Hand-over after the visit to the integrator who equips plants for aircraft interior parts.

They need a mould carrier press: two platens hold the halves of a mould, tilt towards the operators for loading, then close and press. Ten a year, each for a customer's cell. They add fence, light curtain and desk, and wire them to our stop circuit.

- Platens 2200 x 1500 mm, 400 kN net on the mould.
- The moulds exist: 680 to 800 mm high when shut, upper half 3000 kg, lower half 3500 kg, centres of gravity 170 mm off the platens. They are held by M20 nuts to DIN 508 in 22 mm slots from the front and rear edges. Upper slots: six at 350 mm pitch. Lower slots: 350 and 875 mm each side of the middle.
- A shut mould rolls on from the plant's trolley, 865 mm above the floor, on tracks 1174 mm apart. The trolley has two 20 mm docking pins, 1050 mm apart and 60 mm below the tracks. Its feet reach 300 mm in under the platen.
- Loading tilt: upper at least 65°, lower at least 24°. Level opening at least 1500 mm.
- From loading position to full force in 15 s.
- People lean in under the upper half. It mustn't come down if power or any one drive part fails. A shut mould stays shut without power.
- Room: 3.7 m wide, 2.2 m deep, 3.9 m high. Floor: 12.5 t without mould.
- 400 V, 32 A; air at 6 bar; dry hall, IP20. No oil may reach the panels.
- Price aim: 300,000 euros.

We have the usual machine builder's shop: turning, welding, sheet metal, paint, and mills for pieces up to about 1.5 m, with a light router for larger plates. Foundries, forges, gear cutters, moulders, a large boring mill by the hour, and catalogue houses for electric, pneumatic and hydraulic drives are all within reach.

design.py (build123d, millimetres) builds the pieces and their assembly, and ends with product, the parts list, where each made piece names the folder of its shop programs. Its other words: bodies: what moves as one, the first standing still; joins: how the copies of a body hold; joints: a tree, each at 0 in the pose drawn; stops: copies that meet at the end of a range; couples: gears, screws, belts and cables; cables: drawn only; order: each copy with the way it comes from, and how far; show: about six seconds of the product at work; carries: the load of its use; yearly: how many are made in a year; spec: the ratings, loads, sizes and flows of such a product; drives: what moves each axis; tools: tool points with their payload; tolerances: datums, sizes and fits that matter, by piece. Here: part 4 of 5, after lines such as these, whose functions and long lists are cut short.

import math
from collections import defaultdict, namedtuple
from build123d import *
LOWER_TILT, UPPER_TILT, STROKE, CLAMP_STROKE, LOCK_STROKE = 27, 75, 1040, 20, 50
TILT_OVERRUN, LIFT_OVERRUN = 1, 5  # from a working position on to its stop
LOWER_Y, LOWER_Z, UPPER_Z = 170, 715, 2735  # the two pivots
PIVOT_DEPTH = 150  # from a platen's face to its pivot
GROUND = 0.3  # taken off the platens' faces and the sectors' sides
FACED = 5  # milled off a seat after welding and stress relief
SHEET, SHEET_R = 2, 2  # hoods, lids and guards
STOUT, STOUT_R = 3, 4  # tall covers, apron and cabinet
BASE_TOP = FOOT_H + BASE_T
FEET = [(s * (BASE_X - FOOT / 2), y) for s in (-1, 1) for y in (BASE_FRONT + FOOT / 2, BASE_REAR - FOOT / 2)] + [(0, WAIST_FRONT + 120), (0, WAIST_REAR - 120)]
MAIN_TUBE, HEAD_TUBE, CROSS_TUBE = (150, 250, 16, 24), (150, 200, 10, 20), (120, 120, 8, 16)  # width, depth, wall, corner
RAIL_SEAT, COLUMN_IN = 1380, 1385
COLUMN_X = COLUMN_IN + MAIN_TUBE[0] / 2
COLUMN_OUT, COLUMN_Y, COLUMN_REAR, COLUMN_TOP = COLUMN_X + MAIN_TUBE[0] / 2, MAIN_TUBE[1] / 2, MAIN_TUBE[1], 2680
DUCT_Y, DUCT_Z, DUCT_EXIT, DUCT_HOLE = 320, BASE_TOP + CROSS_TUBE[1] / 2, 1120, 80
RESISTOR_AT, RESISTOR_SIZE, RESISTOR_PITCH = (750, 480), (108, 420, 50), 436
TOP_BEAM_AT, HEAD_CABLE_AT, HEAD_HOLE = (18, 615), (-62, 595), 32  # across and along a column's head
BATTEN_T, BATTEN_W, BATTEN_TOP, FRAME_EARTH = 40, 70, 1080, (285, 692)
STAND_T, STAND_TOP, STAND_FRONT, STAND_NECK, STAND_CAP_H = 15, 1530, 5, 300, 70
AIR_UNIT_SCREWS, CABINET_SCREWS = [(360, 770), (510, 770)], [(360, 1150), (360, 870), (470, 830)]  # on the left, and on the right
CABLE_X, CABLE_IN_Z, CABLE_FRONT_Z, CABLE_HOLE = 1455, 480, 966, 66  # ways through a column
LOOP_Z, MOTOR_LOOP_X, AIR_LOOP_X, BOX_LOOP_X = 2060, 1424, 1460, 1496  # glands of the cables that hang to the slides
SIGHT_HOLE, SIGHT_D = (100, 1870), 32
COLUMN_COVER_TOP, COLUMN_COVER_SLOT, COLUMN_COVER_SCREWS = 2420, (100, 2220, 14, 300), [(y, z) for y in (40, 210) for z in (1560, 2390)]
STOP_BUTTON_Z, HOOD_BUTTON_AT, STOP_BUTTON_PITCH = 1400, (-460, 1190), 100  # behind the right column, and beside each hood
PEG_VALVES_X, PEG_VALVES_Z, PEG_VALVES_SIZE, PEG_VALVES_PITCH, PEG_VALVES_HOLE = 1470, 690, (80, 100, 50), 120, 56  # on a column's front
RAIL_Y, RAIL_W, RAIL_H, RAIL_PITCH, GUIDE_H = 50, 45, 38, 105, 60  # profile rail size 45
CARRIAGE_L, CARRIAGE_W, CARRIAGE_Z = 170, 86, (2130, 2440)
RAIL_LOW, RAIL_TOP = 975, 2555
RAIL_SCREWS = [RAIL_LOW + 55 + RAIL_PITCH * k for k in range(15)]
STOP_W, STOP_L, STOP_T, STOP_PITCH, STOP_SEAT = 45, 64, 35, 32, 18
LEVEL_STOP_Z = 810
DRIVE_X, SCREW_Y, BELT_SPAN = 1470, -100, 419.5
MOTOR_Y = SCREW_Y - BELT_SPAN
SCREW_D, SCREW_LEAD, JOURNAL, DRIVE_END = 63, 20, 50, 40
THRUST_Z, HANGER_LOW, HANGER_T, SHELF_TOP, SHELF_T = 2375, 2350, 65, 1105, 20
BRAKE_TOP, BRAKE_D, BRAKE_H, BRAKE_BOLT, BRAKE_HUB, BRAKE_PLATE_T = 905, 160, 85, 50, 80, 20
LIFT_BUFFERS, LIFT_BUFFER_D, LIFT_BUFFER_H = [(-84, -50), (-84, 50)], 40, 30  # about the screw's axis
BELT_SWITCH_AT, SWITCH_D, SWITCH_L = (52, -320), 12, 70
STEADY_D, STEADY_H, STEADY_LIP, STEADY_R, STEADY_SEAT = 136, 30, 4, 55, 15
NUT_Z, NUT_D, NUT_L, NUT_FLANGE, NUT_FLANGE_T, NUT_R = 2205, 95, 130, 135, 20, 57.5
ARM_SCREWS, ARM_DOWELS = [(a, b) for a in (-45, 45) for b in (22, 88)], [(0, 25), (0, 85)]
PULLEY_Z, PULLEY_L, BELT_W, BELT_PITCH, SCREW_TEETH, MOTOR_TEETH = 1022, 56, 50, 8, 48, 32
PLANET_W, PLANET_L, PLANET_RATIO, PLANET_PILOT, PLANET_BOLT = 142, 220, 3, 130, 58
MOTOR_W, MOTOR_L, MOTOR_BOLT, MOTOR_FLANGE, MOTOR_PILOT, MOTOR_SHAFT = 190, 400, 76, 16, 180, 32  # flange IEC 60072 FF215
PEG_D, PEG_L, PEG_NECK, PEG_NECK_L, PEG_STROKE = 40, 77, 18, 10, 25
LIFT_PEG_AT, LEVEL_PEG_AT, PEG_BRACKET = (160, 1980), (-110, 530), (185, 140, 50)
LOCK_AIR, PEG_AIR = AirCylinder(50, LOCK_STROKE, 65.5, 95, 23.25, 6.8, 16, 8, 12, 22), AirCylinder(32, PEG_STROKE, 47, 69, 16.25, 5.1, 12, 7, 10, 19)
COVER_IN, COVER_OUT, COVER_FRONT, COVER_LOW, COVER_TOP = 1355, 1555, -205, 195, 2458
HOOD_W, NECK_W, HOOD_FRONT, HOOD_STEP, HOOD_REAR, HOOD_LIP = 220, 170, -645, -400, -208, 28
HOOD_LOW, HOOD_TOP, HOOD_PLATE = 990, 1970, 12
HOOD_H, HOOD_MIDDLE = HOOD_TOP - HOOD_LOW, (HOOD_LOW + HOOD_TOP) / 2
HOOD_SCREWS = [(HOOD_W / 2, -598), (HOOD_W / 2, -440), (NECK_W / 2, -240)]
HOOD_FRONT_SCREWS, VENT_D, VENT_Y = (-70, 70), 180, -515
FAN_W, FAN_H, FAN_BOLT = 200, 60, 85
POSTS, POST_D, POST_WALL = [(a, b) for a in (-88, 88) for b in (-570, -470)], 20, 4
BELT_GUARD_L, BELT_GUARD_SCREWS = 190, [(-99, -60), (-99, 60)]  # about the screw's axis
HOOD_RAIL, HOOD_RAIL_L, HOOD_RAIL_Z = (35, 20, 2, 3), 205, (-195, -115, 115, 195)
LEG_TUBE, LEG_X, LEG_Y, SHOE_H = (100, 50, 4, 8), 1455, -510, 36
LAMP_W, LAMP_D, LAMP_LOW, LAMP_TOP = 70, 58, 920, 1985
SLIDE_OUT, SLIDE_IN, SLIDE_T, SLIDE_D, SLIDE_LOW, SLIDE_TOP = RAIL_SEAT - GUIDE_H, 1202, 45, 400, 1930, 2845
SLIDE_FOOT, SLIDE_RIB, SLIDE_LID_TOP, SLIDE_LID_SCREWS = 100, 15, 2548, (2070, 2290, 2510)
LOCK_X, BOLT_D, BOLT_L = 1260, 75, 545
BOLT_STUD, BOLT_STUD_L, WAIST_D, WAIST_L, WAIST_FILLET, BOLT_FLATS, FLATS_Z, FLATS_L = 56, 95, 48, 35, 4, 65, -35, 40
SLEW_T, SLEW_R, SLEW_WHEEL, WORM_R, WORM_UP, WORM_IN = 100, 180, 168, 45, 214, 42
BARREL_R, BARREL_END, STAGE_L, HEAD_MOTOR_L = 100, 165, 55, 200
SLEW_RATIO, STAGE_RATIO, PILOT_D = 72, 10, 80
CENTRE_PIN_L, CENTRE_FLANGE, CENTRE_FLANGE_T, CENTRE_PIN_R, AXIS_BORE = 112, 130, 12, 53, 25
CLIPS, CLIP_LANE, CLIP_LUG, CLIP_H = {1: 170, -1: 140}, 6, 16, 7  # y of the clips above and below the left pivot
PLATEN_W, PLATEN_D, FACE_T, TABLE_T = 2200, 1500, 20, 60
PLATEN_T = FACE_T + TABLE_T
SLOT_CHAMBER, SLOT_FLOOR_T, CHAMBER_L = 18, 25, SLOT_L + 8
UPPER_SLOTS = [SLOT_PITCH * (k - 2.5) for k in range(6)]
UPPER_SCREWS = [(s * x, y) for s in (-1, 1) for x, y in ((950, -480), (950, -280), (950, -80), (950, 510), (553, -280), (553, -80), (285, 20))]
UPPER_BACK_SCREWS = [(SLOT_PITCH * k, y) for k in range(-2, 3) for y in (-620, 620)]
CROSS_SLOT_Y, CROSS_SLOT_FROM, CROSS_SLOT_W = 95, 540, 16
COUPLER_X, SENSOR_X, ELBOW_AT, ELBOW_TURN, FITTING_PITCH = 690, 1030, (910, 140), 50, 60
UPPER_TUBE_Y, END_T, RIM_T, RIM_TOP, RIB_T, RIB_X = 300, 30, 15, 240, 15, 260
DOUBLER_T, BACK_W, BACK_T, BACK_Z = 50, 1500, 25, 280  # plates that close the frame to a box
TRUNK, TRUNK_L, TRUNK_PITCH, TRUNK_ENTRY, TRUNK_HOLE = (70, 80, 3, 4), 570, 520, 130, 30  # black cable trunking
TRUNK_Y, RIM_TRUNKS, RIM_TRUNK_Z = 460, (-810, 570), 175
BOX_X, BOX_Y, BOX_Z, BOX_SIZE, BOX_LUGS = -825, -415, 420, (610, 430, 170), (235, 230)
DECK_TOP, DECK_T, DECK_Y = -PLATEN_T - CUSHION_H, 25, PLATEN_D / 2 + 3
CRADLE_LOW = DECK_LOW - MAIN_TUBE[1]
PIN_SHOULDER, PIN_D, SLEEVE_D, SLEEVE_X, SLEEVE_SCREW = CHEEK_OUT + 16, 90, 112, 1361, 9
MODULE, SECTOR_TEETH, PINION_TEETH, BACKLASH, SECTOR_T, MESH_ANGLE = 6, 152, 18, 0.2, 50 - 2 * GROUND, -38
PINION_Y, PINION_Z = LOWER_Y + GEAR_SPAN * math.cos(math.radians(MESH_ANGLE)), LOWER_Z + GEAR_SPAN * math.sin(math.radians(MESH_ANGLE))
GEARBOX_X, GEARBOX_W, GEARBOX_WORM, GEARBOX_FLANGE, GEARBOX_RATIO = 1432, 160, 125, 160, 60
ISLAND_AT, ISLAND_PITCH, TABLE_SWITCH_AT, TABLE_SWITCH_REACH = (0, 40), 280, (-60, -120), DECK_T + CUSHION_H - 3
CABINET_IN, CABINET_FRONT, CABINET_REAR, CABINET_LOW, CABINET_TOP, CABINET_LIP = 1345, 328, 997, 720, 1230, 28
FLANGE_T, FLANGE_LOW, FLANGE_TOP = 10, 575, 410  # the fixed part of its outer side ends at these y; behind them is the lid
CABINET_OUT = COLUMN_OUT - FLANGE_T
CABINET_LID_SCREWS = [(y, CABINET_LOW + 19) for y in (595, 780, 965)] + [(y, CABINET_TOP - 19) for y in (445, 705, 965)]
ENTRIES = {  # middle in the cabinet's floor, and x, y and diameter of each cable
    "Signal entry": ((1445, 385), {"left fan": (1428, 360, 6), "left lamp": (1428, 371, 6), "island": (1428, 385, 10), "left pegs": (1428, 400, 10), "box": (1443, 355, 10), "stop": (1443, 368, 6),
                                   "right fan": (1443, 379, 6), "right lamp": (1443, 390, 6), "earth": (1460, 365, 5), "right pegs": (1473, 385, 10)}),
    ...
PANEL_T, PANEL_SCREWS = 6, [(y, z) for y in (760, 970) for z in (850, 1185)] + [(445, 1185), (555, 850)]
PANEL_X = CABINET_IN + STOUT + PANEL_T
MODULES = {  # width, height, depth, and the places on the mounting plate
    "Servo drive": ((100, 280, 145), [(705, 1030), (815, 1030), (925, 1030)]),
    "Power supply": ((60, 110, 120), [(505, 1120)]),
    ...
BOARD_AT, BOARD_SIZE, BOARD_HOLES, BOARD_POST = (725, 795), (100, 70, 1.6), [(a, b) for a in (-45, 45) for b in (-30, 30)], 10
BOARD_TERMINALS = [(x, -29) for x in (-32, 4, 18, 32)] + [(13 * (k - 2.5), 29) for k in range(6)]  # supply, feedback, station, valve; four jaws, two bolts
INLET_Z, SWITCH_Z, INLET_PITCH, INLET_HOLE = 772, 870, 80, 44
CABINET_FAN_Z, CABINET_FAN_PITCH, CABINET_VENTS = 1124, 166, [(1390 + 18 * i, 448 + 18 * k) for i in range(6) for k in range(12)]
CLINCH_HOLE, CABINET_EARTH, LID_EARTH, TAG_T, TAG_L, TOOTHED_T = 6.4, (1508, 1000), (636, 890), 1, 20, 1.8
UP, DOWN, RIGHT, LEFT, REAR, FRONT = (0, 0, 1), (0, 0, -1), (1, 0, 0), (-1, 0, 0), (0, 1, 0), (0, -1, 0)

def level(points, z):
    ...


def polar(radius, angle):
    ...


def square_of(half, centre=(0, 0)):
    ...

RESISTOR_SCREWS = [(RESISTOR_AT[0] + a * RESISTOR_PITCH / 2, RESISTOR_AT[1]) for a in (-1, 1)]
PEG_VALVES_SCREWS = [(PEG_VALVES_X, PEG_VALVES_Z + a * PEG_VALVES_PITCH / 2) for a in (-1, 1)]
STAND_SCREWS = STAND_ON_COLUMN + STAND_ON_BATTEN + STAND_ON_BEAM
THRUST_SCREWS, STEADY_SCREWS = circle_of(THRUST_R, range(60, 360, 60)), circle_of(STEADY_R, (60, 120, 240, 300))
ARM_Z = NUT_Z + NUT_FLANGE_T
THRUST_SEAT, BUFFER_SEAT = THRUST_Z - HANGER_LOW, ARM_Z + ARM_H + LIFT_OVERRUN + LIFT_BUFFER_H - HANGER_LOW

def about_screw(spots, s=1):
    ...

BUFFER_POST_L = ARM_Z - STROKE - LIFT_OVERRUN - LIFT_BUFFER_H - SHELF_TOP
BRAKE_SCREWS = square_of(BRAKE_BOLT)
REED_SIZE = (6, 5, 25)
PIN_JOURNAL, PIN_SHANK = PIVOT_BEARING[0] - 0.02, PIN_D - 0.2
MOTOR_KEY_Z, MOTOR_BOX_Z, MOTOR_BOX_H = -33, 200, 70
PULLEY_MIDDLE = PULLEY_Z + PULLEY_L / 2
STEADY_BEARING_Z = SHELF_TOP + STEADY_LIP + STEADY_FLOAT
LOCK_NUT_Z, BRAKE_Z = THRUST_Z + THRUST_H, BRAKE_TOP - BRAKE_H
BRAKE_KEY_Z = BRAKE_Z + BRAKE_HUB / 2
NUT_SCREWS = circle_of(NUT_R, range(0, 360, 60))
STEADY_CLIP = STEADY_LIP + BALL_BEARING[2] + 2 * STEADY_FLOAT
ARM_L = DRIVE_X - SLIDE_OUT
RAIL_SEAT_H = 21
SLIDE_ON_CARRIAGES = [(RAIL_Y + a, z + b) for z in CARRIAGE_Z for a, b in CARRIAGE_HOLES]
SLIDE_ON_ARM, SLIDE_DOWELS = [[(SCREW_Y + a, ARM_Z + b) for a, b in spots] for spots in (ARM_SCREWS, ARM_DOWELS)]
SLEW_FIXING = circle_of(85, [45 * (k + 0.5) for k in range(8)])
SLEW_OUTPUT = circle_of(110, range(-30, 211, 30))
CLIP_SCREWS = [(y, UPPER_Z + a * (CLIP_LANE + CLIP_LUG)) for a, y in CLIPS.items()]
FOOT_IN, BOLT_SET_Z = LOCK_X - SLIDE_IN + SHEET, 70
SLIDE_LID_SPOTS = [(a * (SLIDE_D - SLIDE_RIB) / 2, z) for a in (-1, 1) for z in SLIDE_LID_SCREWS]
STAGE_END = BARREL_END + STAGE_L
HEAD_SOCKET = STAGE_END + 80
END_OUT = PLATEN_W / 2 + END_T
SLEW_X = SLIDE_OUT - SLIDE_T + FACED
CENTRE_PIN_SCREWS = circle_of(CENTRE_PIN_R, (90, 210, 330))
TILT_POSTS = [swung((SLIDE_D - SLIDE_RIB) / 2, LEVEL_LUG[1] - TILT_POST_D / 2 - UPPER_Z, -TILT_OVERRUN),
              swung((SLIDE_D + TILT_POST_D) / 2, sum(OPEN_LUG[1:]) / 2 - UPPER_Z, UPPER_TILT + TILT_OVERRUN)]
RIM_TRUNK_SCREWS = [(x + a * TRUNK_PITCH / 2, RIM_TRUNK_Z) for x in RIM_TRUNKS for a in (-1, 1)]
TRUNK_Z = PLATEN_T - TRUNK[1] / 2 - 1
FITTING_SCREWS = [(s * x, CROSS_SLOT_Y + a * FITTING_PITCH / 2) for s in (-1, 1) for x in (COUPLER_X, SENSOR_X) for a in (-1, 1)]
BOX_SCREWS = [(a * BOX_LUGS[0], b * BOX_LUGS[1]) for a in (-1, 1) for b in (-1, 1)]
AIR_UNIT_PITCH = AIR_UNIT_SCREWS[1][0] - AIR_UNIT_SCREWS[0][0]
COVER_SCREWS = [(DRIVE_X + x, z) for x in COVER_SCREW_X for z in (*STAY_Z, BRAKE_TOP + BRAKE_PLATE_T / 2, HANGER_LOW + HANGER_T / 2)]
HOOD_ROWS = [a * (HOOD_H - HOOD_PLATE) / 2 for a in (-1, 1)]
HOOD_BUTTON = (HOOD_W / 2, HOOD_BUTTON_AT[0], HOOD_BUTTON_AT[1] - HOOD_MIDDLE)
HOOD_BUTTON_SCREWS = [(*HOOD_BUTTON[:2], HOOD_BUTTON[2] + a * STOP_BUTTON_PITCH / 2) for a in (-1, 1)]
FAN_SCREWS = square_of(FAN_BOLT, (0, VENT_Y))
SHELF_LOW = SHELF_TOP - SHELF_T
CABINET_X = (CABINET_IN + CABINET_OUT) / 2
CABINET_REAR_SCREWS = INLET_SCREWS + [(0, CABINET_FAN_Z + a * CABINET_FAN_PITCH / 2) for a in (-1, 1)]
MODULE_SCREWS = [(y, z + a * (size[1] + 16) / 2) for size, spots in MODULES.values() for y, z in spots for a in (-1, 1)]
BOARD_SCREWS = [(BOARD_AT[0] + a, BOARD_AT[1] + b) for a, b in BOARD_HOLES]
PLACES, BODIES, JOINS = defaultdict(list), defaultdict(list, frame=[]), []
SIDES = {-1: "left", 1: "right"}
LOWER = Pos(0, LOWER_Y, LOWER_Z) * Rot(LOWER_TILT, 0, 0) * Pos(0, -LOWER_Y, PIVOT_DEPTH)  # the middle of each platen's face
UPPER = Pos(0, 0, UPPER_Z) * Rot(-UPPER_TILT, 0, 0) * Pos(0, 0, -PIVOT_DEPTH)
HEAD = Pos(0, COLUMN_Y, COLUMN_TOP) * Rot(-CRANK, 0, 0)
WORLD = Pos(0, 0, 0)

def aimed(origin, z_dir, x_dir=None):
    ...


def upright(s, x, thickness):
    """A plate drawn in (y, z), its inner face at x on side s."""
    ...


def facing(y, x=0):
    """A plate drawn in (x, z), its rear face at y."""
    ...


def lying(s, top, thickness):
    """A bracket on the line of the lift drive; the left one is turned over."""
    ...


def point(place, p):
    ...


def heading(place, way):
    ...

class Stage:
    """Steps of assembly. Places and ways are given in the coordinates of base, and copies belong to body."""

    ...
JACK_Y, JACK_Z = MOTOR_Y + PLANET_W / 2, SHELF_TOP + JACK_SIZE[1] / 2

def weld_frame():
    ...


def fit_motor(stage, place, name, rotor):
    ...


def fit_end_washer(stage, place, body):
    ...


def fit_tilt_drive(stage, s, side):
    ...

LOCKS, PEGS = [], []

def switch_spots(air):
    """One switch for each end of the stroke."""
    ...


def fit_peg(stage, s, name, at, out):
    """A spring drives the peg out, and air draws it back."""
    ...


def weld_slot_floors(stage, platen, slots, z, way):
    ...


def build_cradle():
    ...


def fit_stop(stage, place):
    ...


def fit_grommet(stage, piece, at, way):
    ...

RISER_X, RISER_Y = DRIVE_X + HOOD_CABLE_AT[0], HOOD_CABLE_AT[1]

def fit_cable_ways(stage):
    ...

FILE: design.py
def rail_seat(s):
    return aimed((s * RAIL_SEAT, RAIL_Y, 0), (-s, 0, 0), (0, -s, 0))


def fit_rail(stage, s):
    seat = rail_seat(s)
    rail, *carriages = stage.unit([("Rail", seat * Pos(0, RAIL_LOW))] + [("Carriage", seat * Pos(0, z), "slides") for z in CARRIAGE_Z], (-s, 0, 0))
    spots = [(0, z, RAIL_SEAT_H) for z in RAIL_SCREWS]
    stage.screws("Screw M12x40", spots[:10], UP, seat)
    stage.screws("Screw M12x40", spots[10:], UP, seat, aside={name: [0, 0, -STROKE / 2] for name in carriages})
    for z, way in ((HANGER_LOW + BUFFER_SEAT, DOWN), (SHELF_TOP + BUFFER_POST_L, UP)):
        stage.unit([("Lift buffer", aimed((s * DRIVE_X + x, y, z), way)) for x, y in about_screw(LIFT_BUFFERS, s)], way)

def build_slide(s, side):
    g = Stage(f"{side} slide", "slides")
    foot = g.put("Slide foot", Pos(s * LOCK_X, 0, SLIDE_LOW) * Rot(0, 0, 180 * (s < 0)))
    back = g.put(f"Slide plate {side}", upright(s, SLIDE_OUT - SLIDE_T, SLIDE_T), UP, weld=[foot])
    for t, rib in ((-1, "Slide rib"), (1, "Slide rear rib")):
        g.put(rib, aimed((s * SLIDE_IN, (t * (SLIDE_D - SLIDE_RIB) + s * SLIDE_RIB) / 2, 0), (0, -s, 0), (s, 0, 0)), (0, t, 0), weld=[foot, back])
    g.put("Lock bolt", Pos(s * LOCK_X, 0, SLIDE_LOW), DOWN, 120)
    inward, wheel = (-s, 0, 0), UPPER * slew_wheel(s)
    g.put("Set screw", aimed((s * (LOCK_X - BOLT_STUD / 2 - 12), 0, SLIDE_LOW + BOLT_SET_Z), inward), inward, 50)
    if s < 0:
        g.unit([("Cable clip", aimed((-SLIDE_OUT, y, UPPER_Z + a * CLIP_LANE), LEFT, (0, -a, 0))) for a, y in CLIPS.items()], LEFT)
        g.screws("Button screw M6x12", [(-SLIDE_OUT - 2, y, z) for y, z in CLIP_SCREWS], LEFT)
    case, worm = aimed((s * SLEW_X, 0, UPPER_Z), inward, (0, -s, 0)), aimed((s * WORM_X, 0, WORM_Z), REAR, LEFT)
    g.unit([("Slew housing", case), ("Slew wheel", wheel, "upper"), ("Slew worm", worm, f"{side} slew worm"), ("Head motor rotor", worm, f"{side} head rotor")]
           + [(piece, worm) for piece in ("Slew cap", "Slew oil plug", "Slew grease box", "Slew stage", "Head motor stator", "Head motor brake", "Head motor encoder")], inward)
    g.screws("Screw M16x60", level(SLEW_FIXING, FACED - SLIDE_T), DOWN, case)
    g.put("Trunnion", wheel * Pos(0, 0, SLEW_T), inward, body="upper")
    return g


def slew_wheel(s):
    return aimed((s * SLEW_X, 0, PIVOT_DEPTH), (-s, 0, 0), (0, -s, 0))


WORM_X, WORM_Z = SLEW_X - WORM_IN, UPPER_Z + WORM_UP
TRUNK_X = PLATEN_W / 2 + TRUNK[0] / 2


def build_upper():
    g = Stage("upper platen", "upper", UPPER)
    backing = g.put("Upper backing", Pos(0, 0, FACE_T))
    weld_slot_floors(g, backing, UPPER_SLOTS, FACE_T + SLOT_CHAMBER, UP)
    tubes = [g.put("Upper tube", aimed((0, t * UPPER_TUBE_Y, PLATEN_T + MAIN_TUBE[1] / 2), RIGHT, REAR), UP, weld=[backing]) for t in (-1, 1)]
    for s in SIDES:
        g.put("Upper web", upright(s, RIB_X - RIB_T / 2, RIB_T), UP, 300, weld=[backing, *tubes])
    doublers = [g.put("Upper doubler", upright(s, PLATEN_W / 2 - DOUBLER_T, DOUBLER_T), UP, 300, weld=[backing, *tubes]) for s in SIDES]
    g.put("Upper back", Pos(0, 0, BACK_Z), UP, weld=tubes)
    ends = [g.put("Upper end", upright(s, PLATEN_W / 2, END_T), (s, 0, 0), weld=[doubler, *tubes]) for s, doubler in zip(SIDES, doublers)]
    for s, end in zip(SIDES, ends):
        for y, z in TILT_POSTS:
            g.put("Stop post", aimed((s * END_OUT, y, PIVOT_DEPTH + z), (s, 0, 0)), (s, 0, 0), weld=[end])
    rims, front = [], facing(RIM_T - PLATEN_D / 2)
    for tube, turn in zip(tubes, (Rot(0, 0, 180), WORLD)):
        ribs = [g.put("Upper rib", turn * upright(s, RIB_X - RIB_T / 2, RIB_T), UP, 300, weld=[backing, tube]) for s in SIDES]
        rims.append(g.put("Upper rim", turn * Rot(0, 0, 180) * front, UP, 300, weld=[backing, *ribs, *ends]))
    g.put("Hose bracket", front, UP, weld=rims[:1])
    for a in (-1, 1):
        g.put("Box stand", upright(1, BOX_X + a * BOX_LUGS[0] - RIB_T / 2, RIB_T), UP, weld=tubes[:1])
    for x in RIM_TRUNKS:
        g.put("Trunking", aimed((x, RIM_T - PLATEN_D / 2 + TRUNK[0] / 2, RIM_TRUNK_Z), RIGHT, REAR), UP, 300)
    g.screws("Button screw M6x12", [(x, RIM_T - PLATEN_D / 2 + TRUNK[2], z) for x, z in RIM_TRUNK_SCREWS], REAR, path=[heading(UPPER, move) for move in ((0, 85, 0), (-15, 0, 0), (0, 0, 400))])
    g.put("Upper face", WORLD, DOWN)
    g.screws("Sunk screw M12x40", level(UPPER_SCREWS, GROUND), DOWN)
    g.screws("Screw M12x75", level(UPPER_BACK_SCREWS, PLATEN_T), UP, beyond=300)
    g.put("Junction box", Pos(BOX_X, BOX_Y, BOX_Z), UP)
    g.screws("Screw M8x20", level(BOX_SCREWS, 4), UP, Pos(BOX_X, BOX_Y, BOX_Z))
    for s in SIDES:
        g.put("Mould coupler", aimed((s * COUPLER_X, CROSS_SLOT_Y, GROUND), DOWN, (s, 0, 0)), DOWN)
        g.put("Mould sensor", aimed((s * SENSOR_X, CROSS_SLOT_Y, GROUND), DOWN, RIGHT), DOWN)
        g.put("Conduit elbow", aimed((s * ELBOW_AT[0], ELBOW_AT[1], GROUND), DOWN, LEFT) * Rot(0, 0, s * ELBOW_TURN), DOWN)
        g.put("Trunking", aimed((s * TRUNK_X, TRUNK_Y, TRUNK_Z), (0, -s, 0), (s, 0, 0)), DOWN)
        g.screws("Button screw M6x12", [(s * (TRUNK_X - TRUNK[0] / 2 + TRUNK[2]), TRUNK_Y + a * TRUNK_PITCH / 2, TRUNK_Z) for a in (-1, 1)], (s, 0, 0), beyond=90)
        fit_grommet(g, "Conduit grommet", (s * TRUNK_X, TRUNK_Y - TRUNK_ENTRY, TRUNK_Z - TRUNK[1] / 2), DOWN)
    g.screws("Screw M6x35", level(FITTING_SCREWS, GROUND - 20), DOWN)
    return g


def fit_lift_drive(stage, s, side):
    out = (s, 0, 0)
    axis, gear = Pos(s * DRIVE_X, SCREW_Y, 0) * Rot(0, 0, 180 * (s < 0)), Pos(s * DRIVE_X, MOTOR_Y, 0)
    screw, carrier, rotor = f"{side} screw", f"{side} carrier", f"{side} lift rotor"
    steady = Stage(f"{side} steady bearing", "frame", axis)
    housing = steady.put("Steady housing", Pos(0, 0, SHELF_TOP))
    outer, inner = steady.unit([("Steady bearing outer", Pos(0, 0, STEADY_BEARING_Z)), ("Steady bearing inner", Pos(0, 0, STEADY_BEARING_Z), screw)], UP)
    steady.put("Steady circlip", Pos(0, 0, SHELF_TOP + STEADY_CLIP), UP, snap=[housing])
    g = Stage(f"{side} ball screw", "slides", axis)
    spindle, nut = g.unit([("Ball screw", WORLD, screw), ("Ball nut", Pos(0, 0, NUT_Z))])
    JOINS.append([inner, spindle, "press"])
    arm = g.put("Nut arm", Pos(0, 0, ARM_Z), UP, 260)
    g.screws("Screw M12x40", level(NUT_SCREWS, NUT_Z), DOWN)
    g.take(steady, DOWN, 350)
    g.put("Pulley key", Pos(0, 0, PULLEY_MIDDLE), RIGHT, 40, screw)
    g.put("Screw pulley", Pos(0, 0, PULLEY_Z), DOWN, 300, screw)
    g.put("Pulley sleeve", Pos(0, 0, BRAKE_Z + BRAKE_HUB), DOWN, 250, screw)
    g.put("Pulley key", Pos(0, 0, BRAKE_KEY_Z), RIGHT, 40, screw)
    stage.take(g, out, 300)
    stage.screws("Screw M16x70", [(s * (SLIDE_OUT - SLIDE_T), y, z) for y, z in SLIDE_ON_ARM], (-s, 0, 0), body="slides", beyond=250)
    for y, z in ARM_DOWELS:
        stage.put("Dowel", axis * aimed((-ARM_L - 30, y, ARM_Z + z), RIGHT), (-s, 0, 0), 400, "slides", press=[arm])
    stage.screws("Screw M8x35", level(STEADY_SCREWS, SHELF_TOP + STEADY_SEAT), UP, axis)
    stage.unit([("Thrust bearing outer", axis * Pos(0, 0, THRUST_Z)), ("Thrust bearing inner", axis * Pos(0, 0, THRUST_Z), screw)], UP)
    stage.put("Lock nut", axis * Pos(0, 0, LOCK_NUT_Z), UP, body=screw)
    stage.screws("Screw M10x75", level(THRUST_SCREWS, LOCK_NUT_Z), UP, axis)
    seat = gear * Pos(0, 0, SHELF_TOP)
    stage.unit([("Planetary case", seat), ("Planetary carrier", seat, carrier), ("Planetary sun", seat, rotor)], UP)
    stage.screws("Screw M12x40", level(square_of(PLANET_BOLT), -SHELF_T), DOWN, seat)
    fit_motor(stage, seat * Pos(0, 0, PLANET_L), f"{side} lift motor", rotor)
    stage.put("Pulley key", gear * Pos(0, 0, PULLEY_MIDDLE), RIGHT, 40, carrier)
    stage.put("Motor pulley", gear * Pos(0, 0, PULLEY_Z), DOWN, body=carrier)
    fit_end_washer(stage, gear * aimed((0, 0, PULLEY_Z), DOWN), carrier)
    stage.step([stage.copy("Belt", Pos(s * DRIVE_X, SCREW_Y, PULLEY_MIDDLE))], in_place="wound")
    stage.screws("Screw M10x35", [(s * DRIVE_X, JACK_Y + 35, JACK_Z)], REAR)
    stage.put("Belt switch", Pos(s * (DRIVE_X + BELT_SWITCH_AT[0]), BELT_SWITCH_AT[1], SHELF_TOP), UP)
    stage.unit([("Screw brake", axis * Pos(0, 0, BRAKE_Z)), ("Brake hub", axis * Pos(0, 0, BRAKE_Z), screw)], DOWN, 90)
    stage.screws("Screw M8x100", level(BRAKE_SCREWS, BRAKE_Z), DOWN, axis)
    fit_end_washer(stage, axis * aimed((0, 0, BRAKE_Z), DOWN), screw)
    stage.put("Peg valves", aimed((s * PEG_VALVES_X, 0, PEG_VALVES_Z), FRONT, RIGHT), FRONT, 250)
    stage.screws("Button screw M6x12", [(s * x, -3, z) for x, z in PEG_VALVES_SCREWS], FRONT)
    stage.put("Belt guard", axis * facing(0), (-s, 0, 0), 220)
    stage.screws("Button screw M6x12", level(BELT_GUARD_SCREWS, SHELF_LOW - SHEET), DOWN, axis, beyond=100)
    stage.put("Slide lid", upright(s, SLIDE_IN - SHEET, SHEET), (-s, 0, 0), body="slides")
    stage.screws("Button screw M6x12", [(s * (SLIDE_IN - SHEET), y, z) for y, z in SLIDE_LID_SPOTS], (-s, 0, 0), body="slides")


LAMP_X, LAMP_Y = DRIVE_X - (HOOD_W + LAMP_W) / 2, HOOD_SCREWS[0][1] - 17


def build_hood_side(name, middle, looks):
    """Those that look to the right carry a stop button."""
    g = Stage(name, "frame", middle * Rot(0, 180 * (looks < 0), 0))
    panel = g.put("Hood stop side" if looks > 0 else "Hood side", WORLD)
    for x, y, z in HOOD_BUTTON_SCREWS * (looks > 0):
        g.put("Clinch nut", aimed((x - SHEET, y, z), LEFT), LEFT, 40, press=[panel])
    return g, panel


def fit_stop_button(stage, place):
    stage.unit([("Stop station", place), ("Stop button", place)], heading(place, UP))
    stage.screws("Button screw M5x10", [(0, a * STOP_BUTTON_PITCH / 2, 3) for a in (-1, 1)], UP, place)


def fit_covers(stage, s, side):
    out, inward = (s, 0, 0), (-s, 0, 0)
    tall = Stage(f"{side} tall cover", "frame")
    sheet = tall.put(f"Tall cover {side}", WORLD)
    tall.put("Cover cap", Pos(s * (COVER_IN + COVER_OUT) / 2, COVER_FRONT / 2 - 1, COVER_TOP), UP, weld=[sheet])
    stage.take(tall, out, 250)
    stage.screws("Button screw M6x12", [(s * x, COVER_FRONT, z) for x, z in COVER_SCREWS], FRONT)
    stand = Stage(f"{side} leg", "frame")
    floor = stand.put("Hood floor", lying(s, HOOD_LOW + HOOD_PLATE, HOOD_PLATE))
    leg = stand.put("Leg", Pos(s * LEG_X, LEG_Y, BASE_TOP + SHOE_H), DOWN, weld=[floor])
    fit_grommet(stand, "Hood grommet", (s * RISER_X, RISER_Y, HOOD_LOW), DOWN)
    stand.put("Leg shoe", Pos(s * LEG_X, LEG_Y, BASE_TOP + SHOE_H), DOWN, press=[leg])
    stage.take(stand, out, 250)
    for x, y in POSTS:
        stage.put("Post", Pos(s * DRIVE_X + x, y, HOOD_LOW + HOOD_PLATE), (math.copysign(1, x), 0, 0), 50)
    stage.screws("Screw M10x110", level(POSTS, HOOD_LOW), DOWN, Pos(s * DRIVE_X, 0, 0))
    middle = Pos(s * DRIVE_X, 0, HOOD_MIDDLE)
    stage.put("Hood front", middle, FRONT)
    stage.screws("Button screw M6x12", [(x, HOOD_FRONT, HOOD_ROWS[0]) for x in HOOD_FRONT_SCREWS], FRONT, middle)
    top = Stage(f"{side} hood top", "frame", Pos(s * DRIVE_X, 0, HOOD_TOP - HOOD_PLATE))
    top.put("Hood top", WORLD)
    top.put("Fan", Pos(0, VENT_Y), DOWN)
    top.screws("Screw M6x70", level(FAN_SCREWS, -FAN_H), DOWN)
    stage.take(top, UP)
    stage.screws("Button screw M6x12", [(x, HOOD_FRONT, HOOD_ROWS[1]) for x in HOOD_FRONT_SCREWS], FRONT, middle)
    railed, panel = build_hood_side(f"{side} outer hood side", middle, s)
    for z in HOOD_RAIL_Z:
        railed.put("Hood rail", aimed(((HOOD_W + HOOD_RAIL[0]) / 2, HOOD_STEP - 6, z), FRONT, RIGHT), RIGHT, weld=[panel])
    stage.take(railed, out)
    stage.screws("Button screw M6x12", [(s * x, y, z) for x, y in HOOD_SCREWS for z in HOOD_ROWS], out, middle)
    stage.take(build_hood_side(f"{side} inner hood side", middle, -s)[0], inward, 40)
    stage.screws("Button screw M6x12", [(-s * x, y, z) for x, y in HOOD_SCREWS[1:] for z in HOOD_ROWS], inward, middle)
    stage.put("Work lamp", Pos(s * LAMP_X, LAMP_Y, HOOD_MIDDLE), inward)
    stage.screws("Screw M6x80", [(-s * (HOOD_W / 2 + LAMP_W), HOOD_SCREWS[0][1], z) for z in HOOD_ROWS], inward, middle)
    fit_stop_button(stage, middle * aimed(HOOD_BUTTON, RIGHT, REAR))
    stage.put("Column cover", upright(s, COLUMN_OUT, STOUT), out)
    stage.screws("Button screw M6x12", [(s * (COLUMN_OUT + STOUT), y, z) for y, z in COLUMN_COVER_SCREWS], out)


def on_panel(y, z):
    return aimed((PANEL_X, y, z), RIGHT, REAR)


def fit_earth(stage, sheet, thickness, place):
    """place lies on the sheet's inner face."""
    stage.put("Earth stud", place * Pos(0, 0, -thickness), heading(place, DOWN), 30, press=[sheet])
    stage.put("Earth tag", place, heading(place, UP), 30)
    stage.put("Toothed washer", place * Pos(0, 0, TAG_T), heading(place, UP), 30)
    stage.put("Earth nut", place * Pos(0, 0, TAG_T + TOOTHED_T), heading(place, UP), 30)


def build_cabinet():
    g = Stage("cabinet", "frame")
    rear = facing(CABINET_REAR + STOUT, CABINET_X)
    shell = g.put("Cabinet shell", facing(0))
    for y, z in CABINET_LID_SCREWS:
        g.put("Clinch nut", aimed((CABINET_OUT - STOUT, y, z), LEFT), LEFT, 60, press=[shell])
    front = g.put("Cabinet front", facing(CABINET_FRONT, CABINET_X), FRONT, weld=[shell])
    back = g.put("Cabinet rear", rear, REAR, weld=[shell])
    g.put("Cabinet flange", upright(1, CABINET_OUT, FLANGE_T), RIGHT, weld=[shell, front])
    for spot in level(CABINET_REAR_SCREWS, STOUT):
        g.put("Clinch nut", rear * Pos(spot), FRONT, 20, press=[back])
    fit_earth(g, back, STOUT, aimed((CABINET_EARTH[0], CABINET_REAR, CABINET_EARTH[1]), FRONT, DOWN))
    for piece, ((x, y), cables) in ENTRIES.items():
        g.put(piece, Pos(x, y, CABINET_LOW), DOWN, snap=[shell])
    g.unit([(piece, rear * Pos(0, z) * Rot(0, 180, 0)) for piece, z in (("Supply inlet", INLET_Z), ("Main switch", SWITCH_Z), ("Cabinet fan", CABINET_FAN_Z))], REAR)
    g.screws("Button screw M5x8", level(CABINET_REAR_SCREWS, -3), DOWN, rear)
    g.put("Mounting plate", upright(1, PANEL_X - PANEL_T, PANEL_T), RIGHT, 200)
    g.screws("Button screw M6x12", [(CABINET_IN, y, z) for y, z in PANEL_SCREWS], LEFT)
    g.unit([("Board standoff", on_panel(y, z)) for y, z in BOARD_SCREWS], RIGHT, 200)
    g.put("Interlock board", on_panel(*BOARD_AT) * Pos(0, 0, BOARD_POST), RIGHT, 200)
    g.screws("Screw M3x6", level(BOARD_HOLES, BOARD_POST + BOARD_SIZE[2]), UP, on_panel(*BOARD_AT))
    g.unit([(piece, on_panel(y, z)) for piece, (size, spots) in MODULES.items() for y, z in spots], RIGHT, 200)
    g.screws("Button screw M5x8", [(PANEL_X + 3, y, z) for y, z in MODULE_SCREWS[:-2]], RIGHT)
    g.unit([("Toothed washer", on_panel(y, z) * Pos(0, 0, 3)) for y, z in MODULE_SCREWS[-2:]], RIGHT, 200)  # on the earth bar
    g.screws("Button screw M5x10", [(PANEL_X + 3 + TOOTHED_T, y, z) for y, z in MODULE_SCREWS[-2:]], RIGHT)
    lid = Stage("cabinet lid", "frame")
    fit_earth(lid, lid.put("Cabinet lid", upright(1, CABINET_OUT, SHEET)), SHEET, aimed((CABINET_OUT, *LID_EARTH), LEFT, UP))
    g.take(lid, RIGHT)
    g.screws("Button screw M5x8", [(CABINET_OUT + SHEET, y, z) for y, z in CABINET_LID_SCREWS], RIGHT)
    return g


def build_stand(s, side):
    g = Stage(f"{side} stand", "frame")
    stand = g.put("Stand plate", upright(s, COLUMN_OUT, STAND_T))
    g.put("Stand cap", upright(s, COLUMN_OUT + STAND_T, STAND_T), (s, 0, 0), weld=[stand])
    if s < 0:
        g.put("Air service unit", aimed((-COLUMN_OUT, AIR_UNIT_SCREWS[0][0] + AIR_UNIT_PITCH / 2, AIR_UNIT_SCREWS[0][1]), RIGHT, REAR), RIGHT)
        g.screws("Screw M10x20", [(6 - COLUMN_OUT, y, z) for y, z in AIR_UNIT_SCREWS], RIGHT)
    else:
        g.take(build_cabinet(), LEFT)
        g.screws("Screw M10x25", [(COLUMN_OUT + STAND_T, y, z) for y, z in CABINET_SCREWS], RIGHT)
    return g


def build_press():
    g = Stage("press", "frame")
    g.unit([("Levelling mount", Pos(x, y, 0)) for x, y in FEET])
    g.take(weld_frame(), UP)
    for foot in level(FEET, BASE_TOP):
        g.screws("Screw M20x80", [foot], UP)
    fit_cable_ways(g)
    g.put("Earth tag", aimed((COLUMN_OUT - BATTEN_T, *FRAME_EARTH), LEFT, REAR), LEFT, 30)
    g.put("Toothed washer", aimed((COLUMN_OUT - BATTEN_T - TAG_T, *FRAME_EARTH), LEFT), LEFT, 30)
    g.screws("Button screw M5x10", [(COLUMN_OUT - BATTEN_T - TAG_T - TOOTHED_T, *FRAME_EARTH)], LEFT)
    g.put("Braking resistor", Pos(*RESISTOR_AT, BASE_TOP) * Rot(0, 0, 90), UP)
    g.screws("Button screw M6x12", level(RESISTOR_SCREWS, BASE_TOP + 3), UP)
    for s, side in SIDES.items():
        fit_rail(g, s)
        fit_tilt_drive(g, s, side)
        fit_peg(g, s, f"{side} level peg", LEVEL_PEG_AT, 0)
        g.put("Hole plug", aimed((s * COLUMN_OUT, *SIGHT_HOLE), (s, 0, 0)), (s, 0, 0))
    g.take(build_cradle(), path=[[0, *polar(-20, MESH_ANGLE)], [0, -1900, 0]])
    for s, side in SIDES.items():
        g.put("Pivot pin", aimed((s * PIN_SHOULDER, LOWER_Y, LOWER_Z), (s, 0, 0)), (s, 0, 0), 250)
        g.put("Set screw", aimed((s * (SLEEVE_X + SLEEVE_SCREW), LOWER_Y + PIN_SHANK / 2 + 12, LOWER_Z), REAR), REAR, 40)
        fit_stop(g, rail_seat(s) * Pos(0, LEVEL_STOP_Z + STOP_L / 2))
        fit_peg(g, s, f"{side} lift peg", LIFT_PEG_AT, PEG_STROKE)
        g.take(build_stand(s, side), (s, 0, 0), 250)
        g.screws("Screw M12x30", [(s * (COLUMN_OUT + STAND_T), y, z) for y, z in STAND_SCREWS], (s, 0, 0))
    for s, side in SIDES.items():
        g.take(build_slide(s, side), (-s, 0, 0), 300)
        g.screws("Screw M10x60", [(s * (SLIDE_OUT - SLIDE_T), y, z) for y, z in SLIDE_ON_CARRIAGES], (-s, 0, 0), body="slides", beyond=250)
        fit_lift_drive(g, s, side)
    g.take(build_upper(), path=[[0, 0, -120], [0, -1400, 0]])
    for s in SIDES:
        seat = UPPER * slew_wheel(s) * Pos(0, 0, SLEW_X - PLATEN_W / 2 + DOUBLER_T)
        g.put("Centre pin", seat, (-s, 0, 0), 140, body="upper")
        g.screws("Screw M8x25", level(CENTRE_PIN_SCREWS, CENTRE_FLANGE_T), UP, seat, "upper")
        g.screws("Screw M16x160", level(SLEW_OUTPUT, 0), UP, seat, "upper")
    for s, side in SIDES.items():
        fit_covers(g, s, side)
    fit_stop_button(g, aimed((COLUMN_X, COLUMN_REAR, STOP_BUTTON_Z), REAR, LEFT))
    return g.steps


ORDER = build_press()

# ================================================================ joints and drives
LEVELLED = {"lower tilt": -LOWER_TILT, "upper tilt": UPPER_TILT}
LIFT_FREED, CRADLE_PEGGED = {name: -out for name, out, *rest in PEGS if out}, {name: PEG_STROKE for name, out, *rest in PEGS if not out}
JOINTS = [
    {"name": "lower tilt", "type": "hinge", "on": "frame", "moves": "cradle", "at": [0, LOWER_Y, LOWER_Z], "axis": RIGHT, "range": [-LOWER_TILT, TILT_OVERRUN]},
    {"name": "clamp", "type": "slide", "on": "cradle", "moves": "table", "at": point(LOWER, (0, 0, DECK_TOP)), "axis": heading(LOWER, UP), "range": [0, CLAMP_STROKE]},
    {"name": "lift", "type": "slide", "on": "frame", "moves": "slides", "at": [0, RAIL_Y, CARRIAGE_Z[0]], "axis": UP, "range": [-STROKE - LIFT_OVERRUN, LIFT_OVERRUN], "after": LEVELLED | LIFT_FREED},  # both slides as one body
    {"name": "upper tilt", "type": "hinge", "on": "slides", "moves": "upper", "at": [0, 0, UPPER_Z], "axis": RIGHT, "range": [-TILT_OVERRUN, UPPER_TILT + TILT_OVERRUN]},
] + [{"name": name, "type": "slide", "on": "cradle", "moves": jaw, "at": point(LOWER * face, (0, 0, 0)), "axis": heading(LOWER * face, UP), "range": [0, LOCK_STROKE]} for name, jaw, barrel, rod, face in LOCKS]
JOINTS += [{"name": name, "type": "slide", "on": "frame", "moves": name, "at": point(face, (0, 0, 0)), "axis": heading(face, UP), "range": [-out, PEG_STROKE - out], "after": LEVELLED} for name, out, barrel, rod, face in PEGS]
COUPLES = []
for n, (s, side) in enumerate(SIDES.items(), 1):
    JOINTS += [{"name": f"{side} {shaft}", "type": "hinge", "on": on, "moves": f"{side} {shaft}", "at": at, "axis": axis} for shaft, on, at, axis in (
        ("pinion", "frame", [s * GEARBOX_X, PINION_Y, PINION_Z], RIGHT),
        ("tilt rotor", "frame", [s * GEARBOX_X, PINION_Y, PINION_Z + GEARBOX_WORM], REAR),
        ("screw", "frame", [s * DRIVE_X, SCREW_Y, THRUST_Z], UP),
        ("carrier", "frame", [s * DRIVE_X, MOTOR_Y, SHELF_TOP], UP),
        ("lift rotor", "frame", [s * DRIVE_X, MOTOR_Y, SHELF_TOP + PLANET_L], UP),
        ("slew worm", "slides", [s * WORM_X, 0, WORM_Z], REAR),
        ("head rotor", "slides", [s * WORM_X, STAGE_END, WORM_Z], REAR))]
    COUPLES += [
        {"follows": f"{side} pinion", "drive": "lower tilt", "ratio": -SECTOR_TEETH / PINION_TEETH, "between": [f"Pinion-{n}", f"Sector-{n}"]},
        {"follows": f"{side} tilt rotor", "drive": f"{side} pinion", "ratio": GEARBOX_RATIO, "between": [f"Worm gearbox worm-{n}", f"Worm gearbox wheel-{n}"], "unit": True},
        {"follows": f"{side} screw", "drive": "lift", "ratio": -360 / SCREW_LEAD, "between": [f"Ball screw-{n}", f"Ball nut-{n}"], "unit": True},
        {"follows": f"{side} carrier", "drive": f"{side} screw", "between": [f"Motor pulley-{n}", f"Screw pulley-{n}"], "belt": f"Belt-{n}"},
        {"follows": f"{side} lift rotor", "drive": f"{side} carrier", "ratio": PLANET_RATIO, "between": [f"Planetary sun-{n}", f"Planetary carrier-{n}"], "unit": True},
        {"follows": f"{side} slew worm", "drive": "upper tilt", "ratio": SLEW_RATIO, "between": [f"Slew worm-{n}", f"Slew wheel-{n}"], "unit": True},
        {"follows": f"{side} head rotor", "drive": f"{side} slew worm", "ratio": STAGE_RATIO, "between": [f"Head motor rotor-{n}", f"Slew worm-{n}"], "unit": True}]
# The three main axes have a motor on each side, kept in step by their drives; "by" names the left one, and the ratings are the pair's
DRIVES = [
    {"joint": "lower tilt", "by": ["Motor stator-1", "Motor rotor-1"], "rated": 19000, "peak": 20000, "speed": 9, "brake": True},  # 2 x 28 N m x 60 x 8.44 x 0.67; the peak is limited to spare the worm gearboxes
    {"joint": "lift", "by": ["Motor stator-3", "Motor rotor-3"], "rated": 68000, "peak": 130000, "speed": 220, "brake": True},  # 2 x 28 N m x 4.5 x 2 pi / 20 mm x 0.86
    {"joint": "upper tilt", "by": ["Head motor stator-1", "Head motor rotor-1"], "rated": 13400, "peak": 24000, "speed": 25, "brake": True},  # 2 x 15 N m x 720 x 0.62
    {"joint": "clamp", "by": ["Cushion pan-1", "Cushion piston-1"], "rated": 470000, "peak": 470000, "speed": 10},  # 4 x 0.196 m2 x 6 bar; one cushion is named for the four
] + [{"joint": name, "by": [barrel, rod], "rated": 1050, "peak": 1170, "speed": 50} for name, jaw, barrel, rod, face in LOCKS]
DRIVES += [{"joint": name, "by": [barrel, rod], "rated": 340, "peak": 380, "speed": 80} for name, out, barrel, rod, face in PEGS]  # too weak to draw a loaded peg

# ================================================================ cables and hoses
# The ties that hold them every 300 along their fixed runs are left off
BEND = 3.2  # radius, in diameters
POWER, HEAD_POWER, MULTICORE, SIGNAL = 16, 13, 10, 6
ORANGE, BLACK, LEAD, AIR, EARTH = "orange rubber", "black rubber", "dark grey rubber", "#3d6fb4 plastic", "green-yellow plastic"
DRIVE_FOOT, DRIVE_FRONT, IO_FRONT, IO_REAR, IO_FOOT, IO_TOP = 890, 655, 568, 648, 770, 850  # sides of the units in the cabinet
INNER_LANE, DUCT_LANE, COLUMN_LANE, OUTER_LANE, PEG_LANE = 1412, 1428, 1443, 1458, 1473  # x: motor cables on both sides, signal cables between
LOOP_Y, AIR_UNIT_FRONT, AIR_UNIT_FACE = COLUMN_REAR + 75, 380, 80 - COLUMN_OUT
LANES = {name: spot[:2] for middle, cables in ENTRIES.values() for name, spot in cables.items()}


def cable(d, finish, *runs):
    """Each run is a body and the corners of the way on it; a fourth number is a corner's own radius. Between two runs the cable hangs free."""
    through = []
    for body, corners in runs:
        points = [Vector(point({"cradle": LOWER, "upper": UPPER}.get(body, WORLD), p[:3])) for p in corners]
        ways = [(b - a).normalized() for a, b in zip(points, points[1:])]
        stations = [(points[0], ways[0])]
        for corner, p, u, v in zip(corners[1:], points[1:], ways, ways[1:]):
            half, radius = math.radians(u.get_angle(v)) / 2, max([BEND * d, *corner[3:]])
            tangent, rise = radius * math.tan(half), radius * (1 / math.cos(half) - 1)
            stations += [(p - u * tangent, u), (p + (v - u).normalized() * rise, (u + v).normalized()), (p + v * tangent, v)]
        through += [[body, [round(c, 2) for c in p], [round(c, 4) for c in way]] for p, way in stations + [(points[-1], ways[-1])]]
    return {"d": d, "finish": finish, "through": through}


def sided(s, corners):
    return [(s * x, *rest) for x, *rest in corners]


def from_drive(name, z, y):
    """From a drive's plug straight down through its entry, then along under the cabinet to y."""
    x, lane = LANES[name]
    return [(x, lane, DRIVE_FOOT), (x, lane, z), (x, y, z)]


def from_io(name, z, down_to):
    x, lane = LANES[name]
    return [(x, IO_FRONT, z), (x, lane, z), (x, lane, down_to)]


def across_duct(y, to_x):
    return [(DUCT_LANE, y, 310), (DUCT_LANE, y, 222), (to_x, y, 222)]


def into_column(x, y, z, inside):
    return [(x, y, z), (x, inside, z)]


def to_peg_valves(s, a):
    """On from the column's rear hole, on the upper (1) or the lower (-1) of two ways."""
    return sided(s, [(PEG_LANE, 92 + 8 * a, CABLE_IN_Z + 8 * a), (PEG_LANE, 92 + 8 * a, PEG_VALVES_Z + 8 * a), (PEG_LANE, 0, PEG_VALVES_Z + 8 * a)])


def over_top_beam(x, along):
    across, up = HEAD_CABLE_AT
    return [point(HEAD, p) for p in ((x, across, 0), (x, across, up + along), (-x, across, up + along), (-x, across, 0))]


def lift_motor_way(s):
    socket, x = MOTOR_Y + (MOTOR_W + MOTOR_BOX_H) / 2, RISER_X + 4
    past_screw = level([(OUTER_LANE, 59), (OUTER_LANE, -25), (x, -130), (x, -230)], CABLE_FRONT_Z)
    return sided(s, past_screw + [(x, RISER_Y, 915), (x, RISER_Y, 1180), (DRIVE_X, socket, 1330), (DRIVE_X, socket, SHELF_TOP + PLANET_L + MOTOR_BOX_Z - 100)])


def fan_way(s):
    x, y = RISER_X - 8, RISER_Y + 4
    past_screw = level([(COLUMN_LANE, 72), (COLUMN_LANE, -15), (x, -120), (x, -230)], CABLE_FRONT_Z + 12)
    return sided(s, past_screw + [(x, y, 950), (x, y, 1150), (1395, -330, 1280), (1395, -330, 1928), (1395, VENT_Y + FAN_W / 2, 1928)])


def lamp_way(s):
    return sided(s, level([(COLUMN_LANE, 60), (COLUMN_LANE, -15), (1376, -120), (1376, LAMP_Y), (LAMP_X + LAMP_W / 2 - 8, LAMP_Y)], CABLE_FRONT_Z))

def hood_button_way(s):
    (x, y), (button_y, z) = (RISER_X - 8, RISER_Y - 4), HOOD_BUTTON_AT
    way = sided(s, [(PEG_VALVES_X - PEG_VALVES_SIZE[0] / 2, -25, 720), (x, -25, 720), (x, -25, 955), (x, -230, 955), (x, y, 925), (x, y, 1120)])
    across = [(x, y - 11, 1160), (1520, y - 11, 1160), (1555, button_y, z)] if s > 0 else [(-x, button_y, z)]
    return way + across + [(s * DRIVE_X + HOOD_W / 2, button_y, z)]


def tilt_motor_way(s):
    return sided(s, [(GEARBOX_X, 770, 396), (GEARBOX_X, PINION_Y + GEARBOX_FLANGE + 100, 396)])


def to_loop(s, x):
    """Past the lift peg, and out through a gland in the column's back, clear of the passing slide."""
    return sided(s, [(x, 95, LOOP_Z), (x, LOOP_Y, LOOP_Z), (x, LOOP_Y, LOOP_Z - 90)])


def head_motor_runs(s, way):
    return ("frame", way + to_loop(s, MOTOR_LOOP_X)), ("slides", [(s * WORM_X, HEAD_SOCKET, z) for z in (2790, WORM_Z - BARREL_R - 30)])


def to_box(x):
    return [(x, -100, 480), (x, BOX_Y + BOX_SIZE[1] / 2 - 2, 480)]


def through_pivot(a, x):
    """By the upper (1) or the lower (-1) clip of the left slide to the terminal box."""
    z, y = UPPER_Z + a * CLIP_LANE, 270 + a * CLIP_LANE
    return (("slides", [(-SLIDE_OUT - CLIP_H, *p) for p in ((y, z - 80), (y, z), (0, z))] + [(-SLEW_X, 0, z)]),
            ("upper", level([(-PLATEN_W / 2, -a * CLIP_LANE), (x, -a * CLIP_LANE)], PIVOT_DEPTH) + to_box(x)))


EARTH_BAR_X = PANEL_X + MODULES["Earth bar"][0][2]
CABLES = [
    # motors
    cable(POWER, LEAD, ("frame", from_drive("right lift", 634, 346) + into_column(OUTER_LANE, 346, 462, 59) + lift_motor_way(1))),
    cable(POWER, LEAD, ("frame", from_drive("left lift", 660, 310) + [(INNER_LANE, 310, 203), (-OUTER_LANE, 310, 203)] + into_column(-OUTER_LANE, 310, 462, 59) + lift_motor_way(-1))),
    cable(POWER, LEAD, ("frame", [(*LANES["right tilt"], z) for z in (DRIVE_FOOT, 655)] + [(1580, 925, 655), (1545, 770, 396)] + tilt_motor_way(1))),
    cable(POWER, LEAD, ("frame", from_drive("left tilt", 642, 348) + [(INNER_LANE, 348, 203), (-DUCT_EXIT, 348, 200), (-DUCT_EXIT, 520, 190), (-1300, 770, 300)] + tilt_motor_way(-1))),
    cable(HEAD_POWER, BLACK, *head_motor_runs(1, from_drive("right head", 668, 310) + into_column(OUTER_LANE, 310, 498, 95) + [(OUTER_LANE, 95, 1800)])),
    cable(HEAD_POWER, BLACK, *head_motor_runs(-1, from_drive("left head", 652, 328) + into_column(OUTER_LANE, 328, 480, 77) + [(OUTER_LANE, 77, 2200)] + over_top_beam(OUTER_LANE, -6))),
    cable(8, ORANGE, ("frame", [(*LANES["resistor"], z) for z in (DRIVE_FOOT, 685)] + [(1320, 838, 685), (1200, 700, 200), (1150, RESISTOR_AT[1] + 30, 155), (RESISTOR_AT[0] + RESISTOR_SIZE[1] / 2, RESISTOR_AT[1] + 30, 155)])),  # braking resistor
    # rear stop button, lamps, fans
    cable(SIGNAL, LEAD, ("frame", from_io("stop", 822, 487) + [(COLUMN_LANE, 84, 487), (COLUMN_LANE, 84, 1200)] + into_column(COLUMN_X, COLUMN_Y, STOP_BUTTON_Z, COLUMN_REAR))),
    cable(SIGNAL, LEAD, ("frame", from_io("right lamp", 790, 465) + [(COLUMN_LANE, 60, 465)] + lamp_way(1))),
    cable(SIGNAL, LEAD, ("frame", from_io("left lamp", 825, 420) + across_duct(291, -COLUMN_LANE) + into_column(-COLUMN_LANE, 291, 480, 60) + lamp_way(-1))),
    cable(SIGNAL, LEAD, ("frame", from_io("right fan", 806, 476) + [(COLUMN_LANE, 72, 476)] + fan_way(1))),
    cable(SIGNAL, LEAD, ("frame", from_io("left fan", 840, 420) + across_duct(282, -1432) + into_column(-1432, 282, 480, 72) + fan_way(-1))),
    # upper platen's terminal box: signals and air hang in loops to the left slide, and go on through the hollow pivot
    cable(MULTICORE, BLACK, ("frame", from_io("box", 840, 500) + [(COLUMN_LANE, 98, 500), (COLUMN_LANE, 98, 850), (COLUMN_LANE, 130, 1000), (BOX_LOOP_X, 130, 1100), (BOX_LOOP_X, 98, 1250)]
                             + over_top_beam(BOX_LOOP_X, 7) + to_loop(-1, BOX_LOOP_X)), *through_pivot(1, -980)),
    cable(10, AIR, ("frame", [(-1490, AIR_UNIT_FRONT, 790), (-AIR_LOOP_X, 310, 790)] + into_column(-AIR_LOOP_X, 310, 498, 95) + to_loop(-1, AIR_LOOP_X)), *through_pivot(-1, -955)),
    # valve island: signals and air
    cable(MULTICORE, LEAD, ("frame", from_io("island", 805, 420) + across_duct(330, 14) + [(14, 330, 270)]), ("cradle", [(14, 230, -250), (14, 230, -167), (14, 100, -167)])),
    cable(12, AIR, ("frame", [(AIR_UNIT_FACE, 400, 770), (-1395, 400, 770), (-1395, 332, 220), (-14, 332, 220), (-14, 332, 270)]), ("cradle", [(-14, 230, -250), (-14, 230, -167), (-14, 100, -167)])),
    # peg valves: signals and air
    cable(MULTICORE, LEAD, ("frame", from_io("right pegs", 790, CABLE_IN_Z + 8) + to_peg_valves(1, 1))),
    cable(MULTICORE, LEAD, ("frame", from_io("left pegs", 783, 420) + across_duct(362, -PEG_LANE) + [(-PEG_LANE, 362, CABLE_IN_Z - 8)] + to_peg_valves(-1, -1))),
    cable(8, AIR, ("frame", [(AIR_UNIT_FACE, 420, 790), (-1378, 420, 790), (-1378, 273, 212), (PEG_LANE, 273, 212), (PEG_LANE, 273, CABLE_IN_Z - 8)] + to_peg_valves(1, -1))),
    cable(8, AIR, ("frame", [(-PEG_LANE, AIR_UNIT_FRONT, 750), (-PEG_LANE, 330, 750), (-PEG_LANE, 330, CABLE_IN_Z + 8)] + to_peg_valves(-1, 1))),
    # in the cabinet: inlet, main switch, contactors, drives
    cable(14, ORANGE, ("frame", [(1446, 1000, INLET_Z), (1446, 950, INLET_Z), (1446, 950, SWITCH_Z), (1446, 1000, SWITCH_Z)])),
    cable(14, ORANGE, ("frame", [(1430, 1000, SWITCH_Z + 7), (1430, 620, SWITCH_Z + 7), (1430, 620, 1075)])),
    cable(14, ORANGE, ("frame", [(1440, 638, 1165), (1440, 638, 1212), (1440, 547, 1212), (1440, 547, 1165)])),
    cable(14, ORANGE, ("frame", [(1450, 580, 1075), (1450, 580, 1010), (1450, DRIVE_FRONT, 1010)])),
    # in the cabinet: supply to 24 V, and through the branch breaker to the station, the relay, the drives and the fan
    cable(8, ORANGE, ("frame", [(1430, 1000, SWITCH_Z - 8), (1430, 500, SWITCH_Z - 8), (1430, 500, 1065)])),
    cable(SIGNAL, LEAD, ("frame", [(1400, 520, 1065), (1400, 520, 1045), (1400, 590, 1045), (1400, 590, 1025)])),
    cable(SIGNAL, LEAD, ("frame", [(1400, 595, 925), (1400, 595, IO_TOP)])),
    cable(SIGNAL, LEAD, ("frame", [(1380, 590, 925), (1380, 590, 903), (1380, 545, 903), (1380, 545, 925)])),
    cable(SIGNAL, LEAD, ("frame", [(1400, 608, 990), (1400, DRIVE_FRONT, 990)])),
    cable(4, LEAD, ("frame", [(1415, 600, 1025), (1415, 600, 1050), (1415, 650, 1050), (1415, 650, CABINET_FAN_Z + 64), (1415, 1000, CABINET_FAN_Z + 64)])),
    # in the cabinet: the plant's guard circuit and bus to the station's terminals, the stop circuit on to the relay, and both to the drives
    cable(SIGNAL, LEAD, ("frame", [(1428, 1000, 782), (1428, IO_REAR, 782)])),
    cable(SIGNAL, LEAD, ("frame", [(1428, 1000, 774), (1428, IO_REAR, 774)])),
    cable(8, LEAD, ("frame", [(1412, 560, 925), (1412, 560, 905), (1412, 578, 870), (1412, 578, IO_TOP)])),
    cable(SIGNAL, LEAD, ("frame", [(1460, 567.5, 962), (1460, DRIVE_FRONT, 962)])),
    cable(SIGNAL, LEAD, ("frame", [(1470, 625, IO_TOP), (1470, 625, 920), (1470, DRIVE_FRONT, 920)])),
    # earth: inlet to bar, and bar to cabinet, lid and frame
    cable(5, EARTH, ("frame", [(1442, 1000, 758), (1442, 660, 758), (1442, 660, 860), (1442, 636, 895), (1442, 636, 940), (EARTH_BAR_X, 636, 940)])),
    cable(5, EARTH, ("frame", [(EARTH_BAR_X, 636, 975)] + [(CABINET_EARTH[0], y, z) for y, z in ((636, 975), (CABINET_REAR - 4, 950), (CABINET_REAR - 4, CABINET_EARTH[1] - TAG_L))])),
    cable(5, EARTH, ("frame", [(EARTH_BAR_X, LID_EARTH[0], 950), (CABINET_OUT - 4, LID_EARTH[0], 950), (CABINET_OUT - 4, LID_EARTH[0], LID_EARTH[1] + TAG_L)])),
    cable(5, EARTH, ("frame", [(1368, 630, 935), (1368, 630, 880), (1368, 440, 880), (*LANES["earth"], 880), (*LANES["earth"], FRAME_EARTH[1])]
                     + [(COLUMN_OUT - BATTEN_T - 4, FRAME_EARTH[0] + k * TAG_L, FRAME_EARTH[1]) for k in (2, 1)])),
]
for a, b in BOARD_TERMINALS:  # a pair from the station's terminals to each of the board's
    y, z, mouth = BOARD_AT[0] + a, BOARD_AT[1] + math.copysign(48, b), PANEL_X + BOARD_POST + 5
    x = mouth + (a + 33) / 3
    start = [(x, IO_REAR, z)] if b > 0 else [(x, IO_REAR - 8, IO_FOOT), (x, IO_REAR - 8, z)]
    CABLES.append(cable(4, LEAD, ("frame", start + [(x, y, z), (mouth, y, BOARD_AT[1] + b)])))
CABLES += [cable(SIGNAL, LEAD, ("frame", [(x, 530, 1025), (x, 530, 1042), (x, y, 1058), (x, y, 1075)])) for x, y in ((1382, 565), (1370, 620))]  # contactors' coils
CABLES += [cable(18, ORANGE, ("frame", [(1450, y, 1010), (1450, y + 10, 1010)])) for y in (755, 865)]  # power and bus from drive to drive
for s in SIDES:  # from the terminals of the peg valves to stop button, screw brake and belt switch
    x, y = DRIVE_X + BELT_SWITCH_AT[0], BELT_SWITCH_AT[1]
    to_belt = [(PEG_VALVES_X + PEG_VALVES_SIZE[0] / 2, -25, 720), (1546, -25, 720), *level([(1546, -25), (1546, -150), (x, -190), (x, -260)], SHELF_TOP + 6), (x, y + 40, 1180), (x, y, 1180)]
    CABLES += [cable(SIGNAL, LEAD, ("frame", hood_button_way(s))),
               cable(SIGNAL, LEAD, ("frame", sided(s, [(1490, -35, PEG_VALVES_Z + PEG_VALVES_SIZE[1] / 2), (1490, -35, BRAKE_Z)]))),
               cable(4, LEAD, ("frame", sided(s, to_belt + [(x, y, SHELF_LOW + SWITCH_L)])))]


def air_lines(air, face, ports):
    """Diameter, finish and end of each hose and lead of a cylinder."""
    return [(6, AIR, point(face, (0, -air.width / 2, z))) for z in ports] + [(4, LEAD, point(face, (x, y - REED_SIZE[1], z))) for x, y, z in switch_spots(air)]


for name, out, barrel, rod, face in PEGS:
    for k, (d, finish, (x, y, z)) in enumerate(air_lines(PEG_AIR, face, [-8])):
        lane, row, depth = math.copysign(1486, x), PEG_VALVES_Z + 10 - 10 * k, 50 + 12 * k
        fanned = lane - math.copysign(7 * k, x)
        up_the_column = [(lane, 0, row), (lane, depth, row), (fanned, depth, 1500), (fanned, y, 1700), (x, y, 1880)]
        down_the_front = [(x, -35, PEG_VALVES_Z - PEG_VALVES_SIZE[1] / 2), (x, -35, 612), (x, y, 612)]
        CABLES.append(cable(d, finish, ("frame", (up_the_column if out else down_the_front) + [(x, y, z)])))


def under_cheek(lane, end):
    """From the valve island, and up into a side beam."""
    x, y, z = end
    s, low = math.copysign(1, x), CRADLE_LOW - 30
    return "cradle", sided(s, [(125, ISLAND_AT[1] + lane, -175), (200, ISLAND_AT[1] + lane, -175), (1120, y, low)]) + [(x, y, low), end]


for name, jaw, barrel, rod, face in LOCKS:
    for lane, (d, finish, end) in zip((8, 32, 16, 24), air_lines(LOCK_AIR, face, [-8, 6 - LOCK_AIR.length])):
        CABLES.append(cable(d, finish, under_cheek(math.copysign(lane, end[1]), end)))
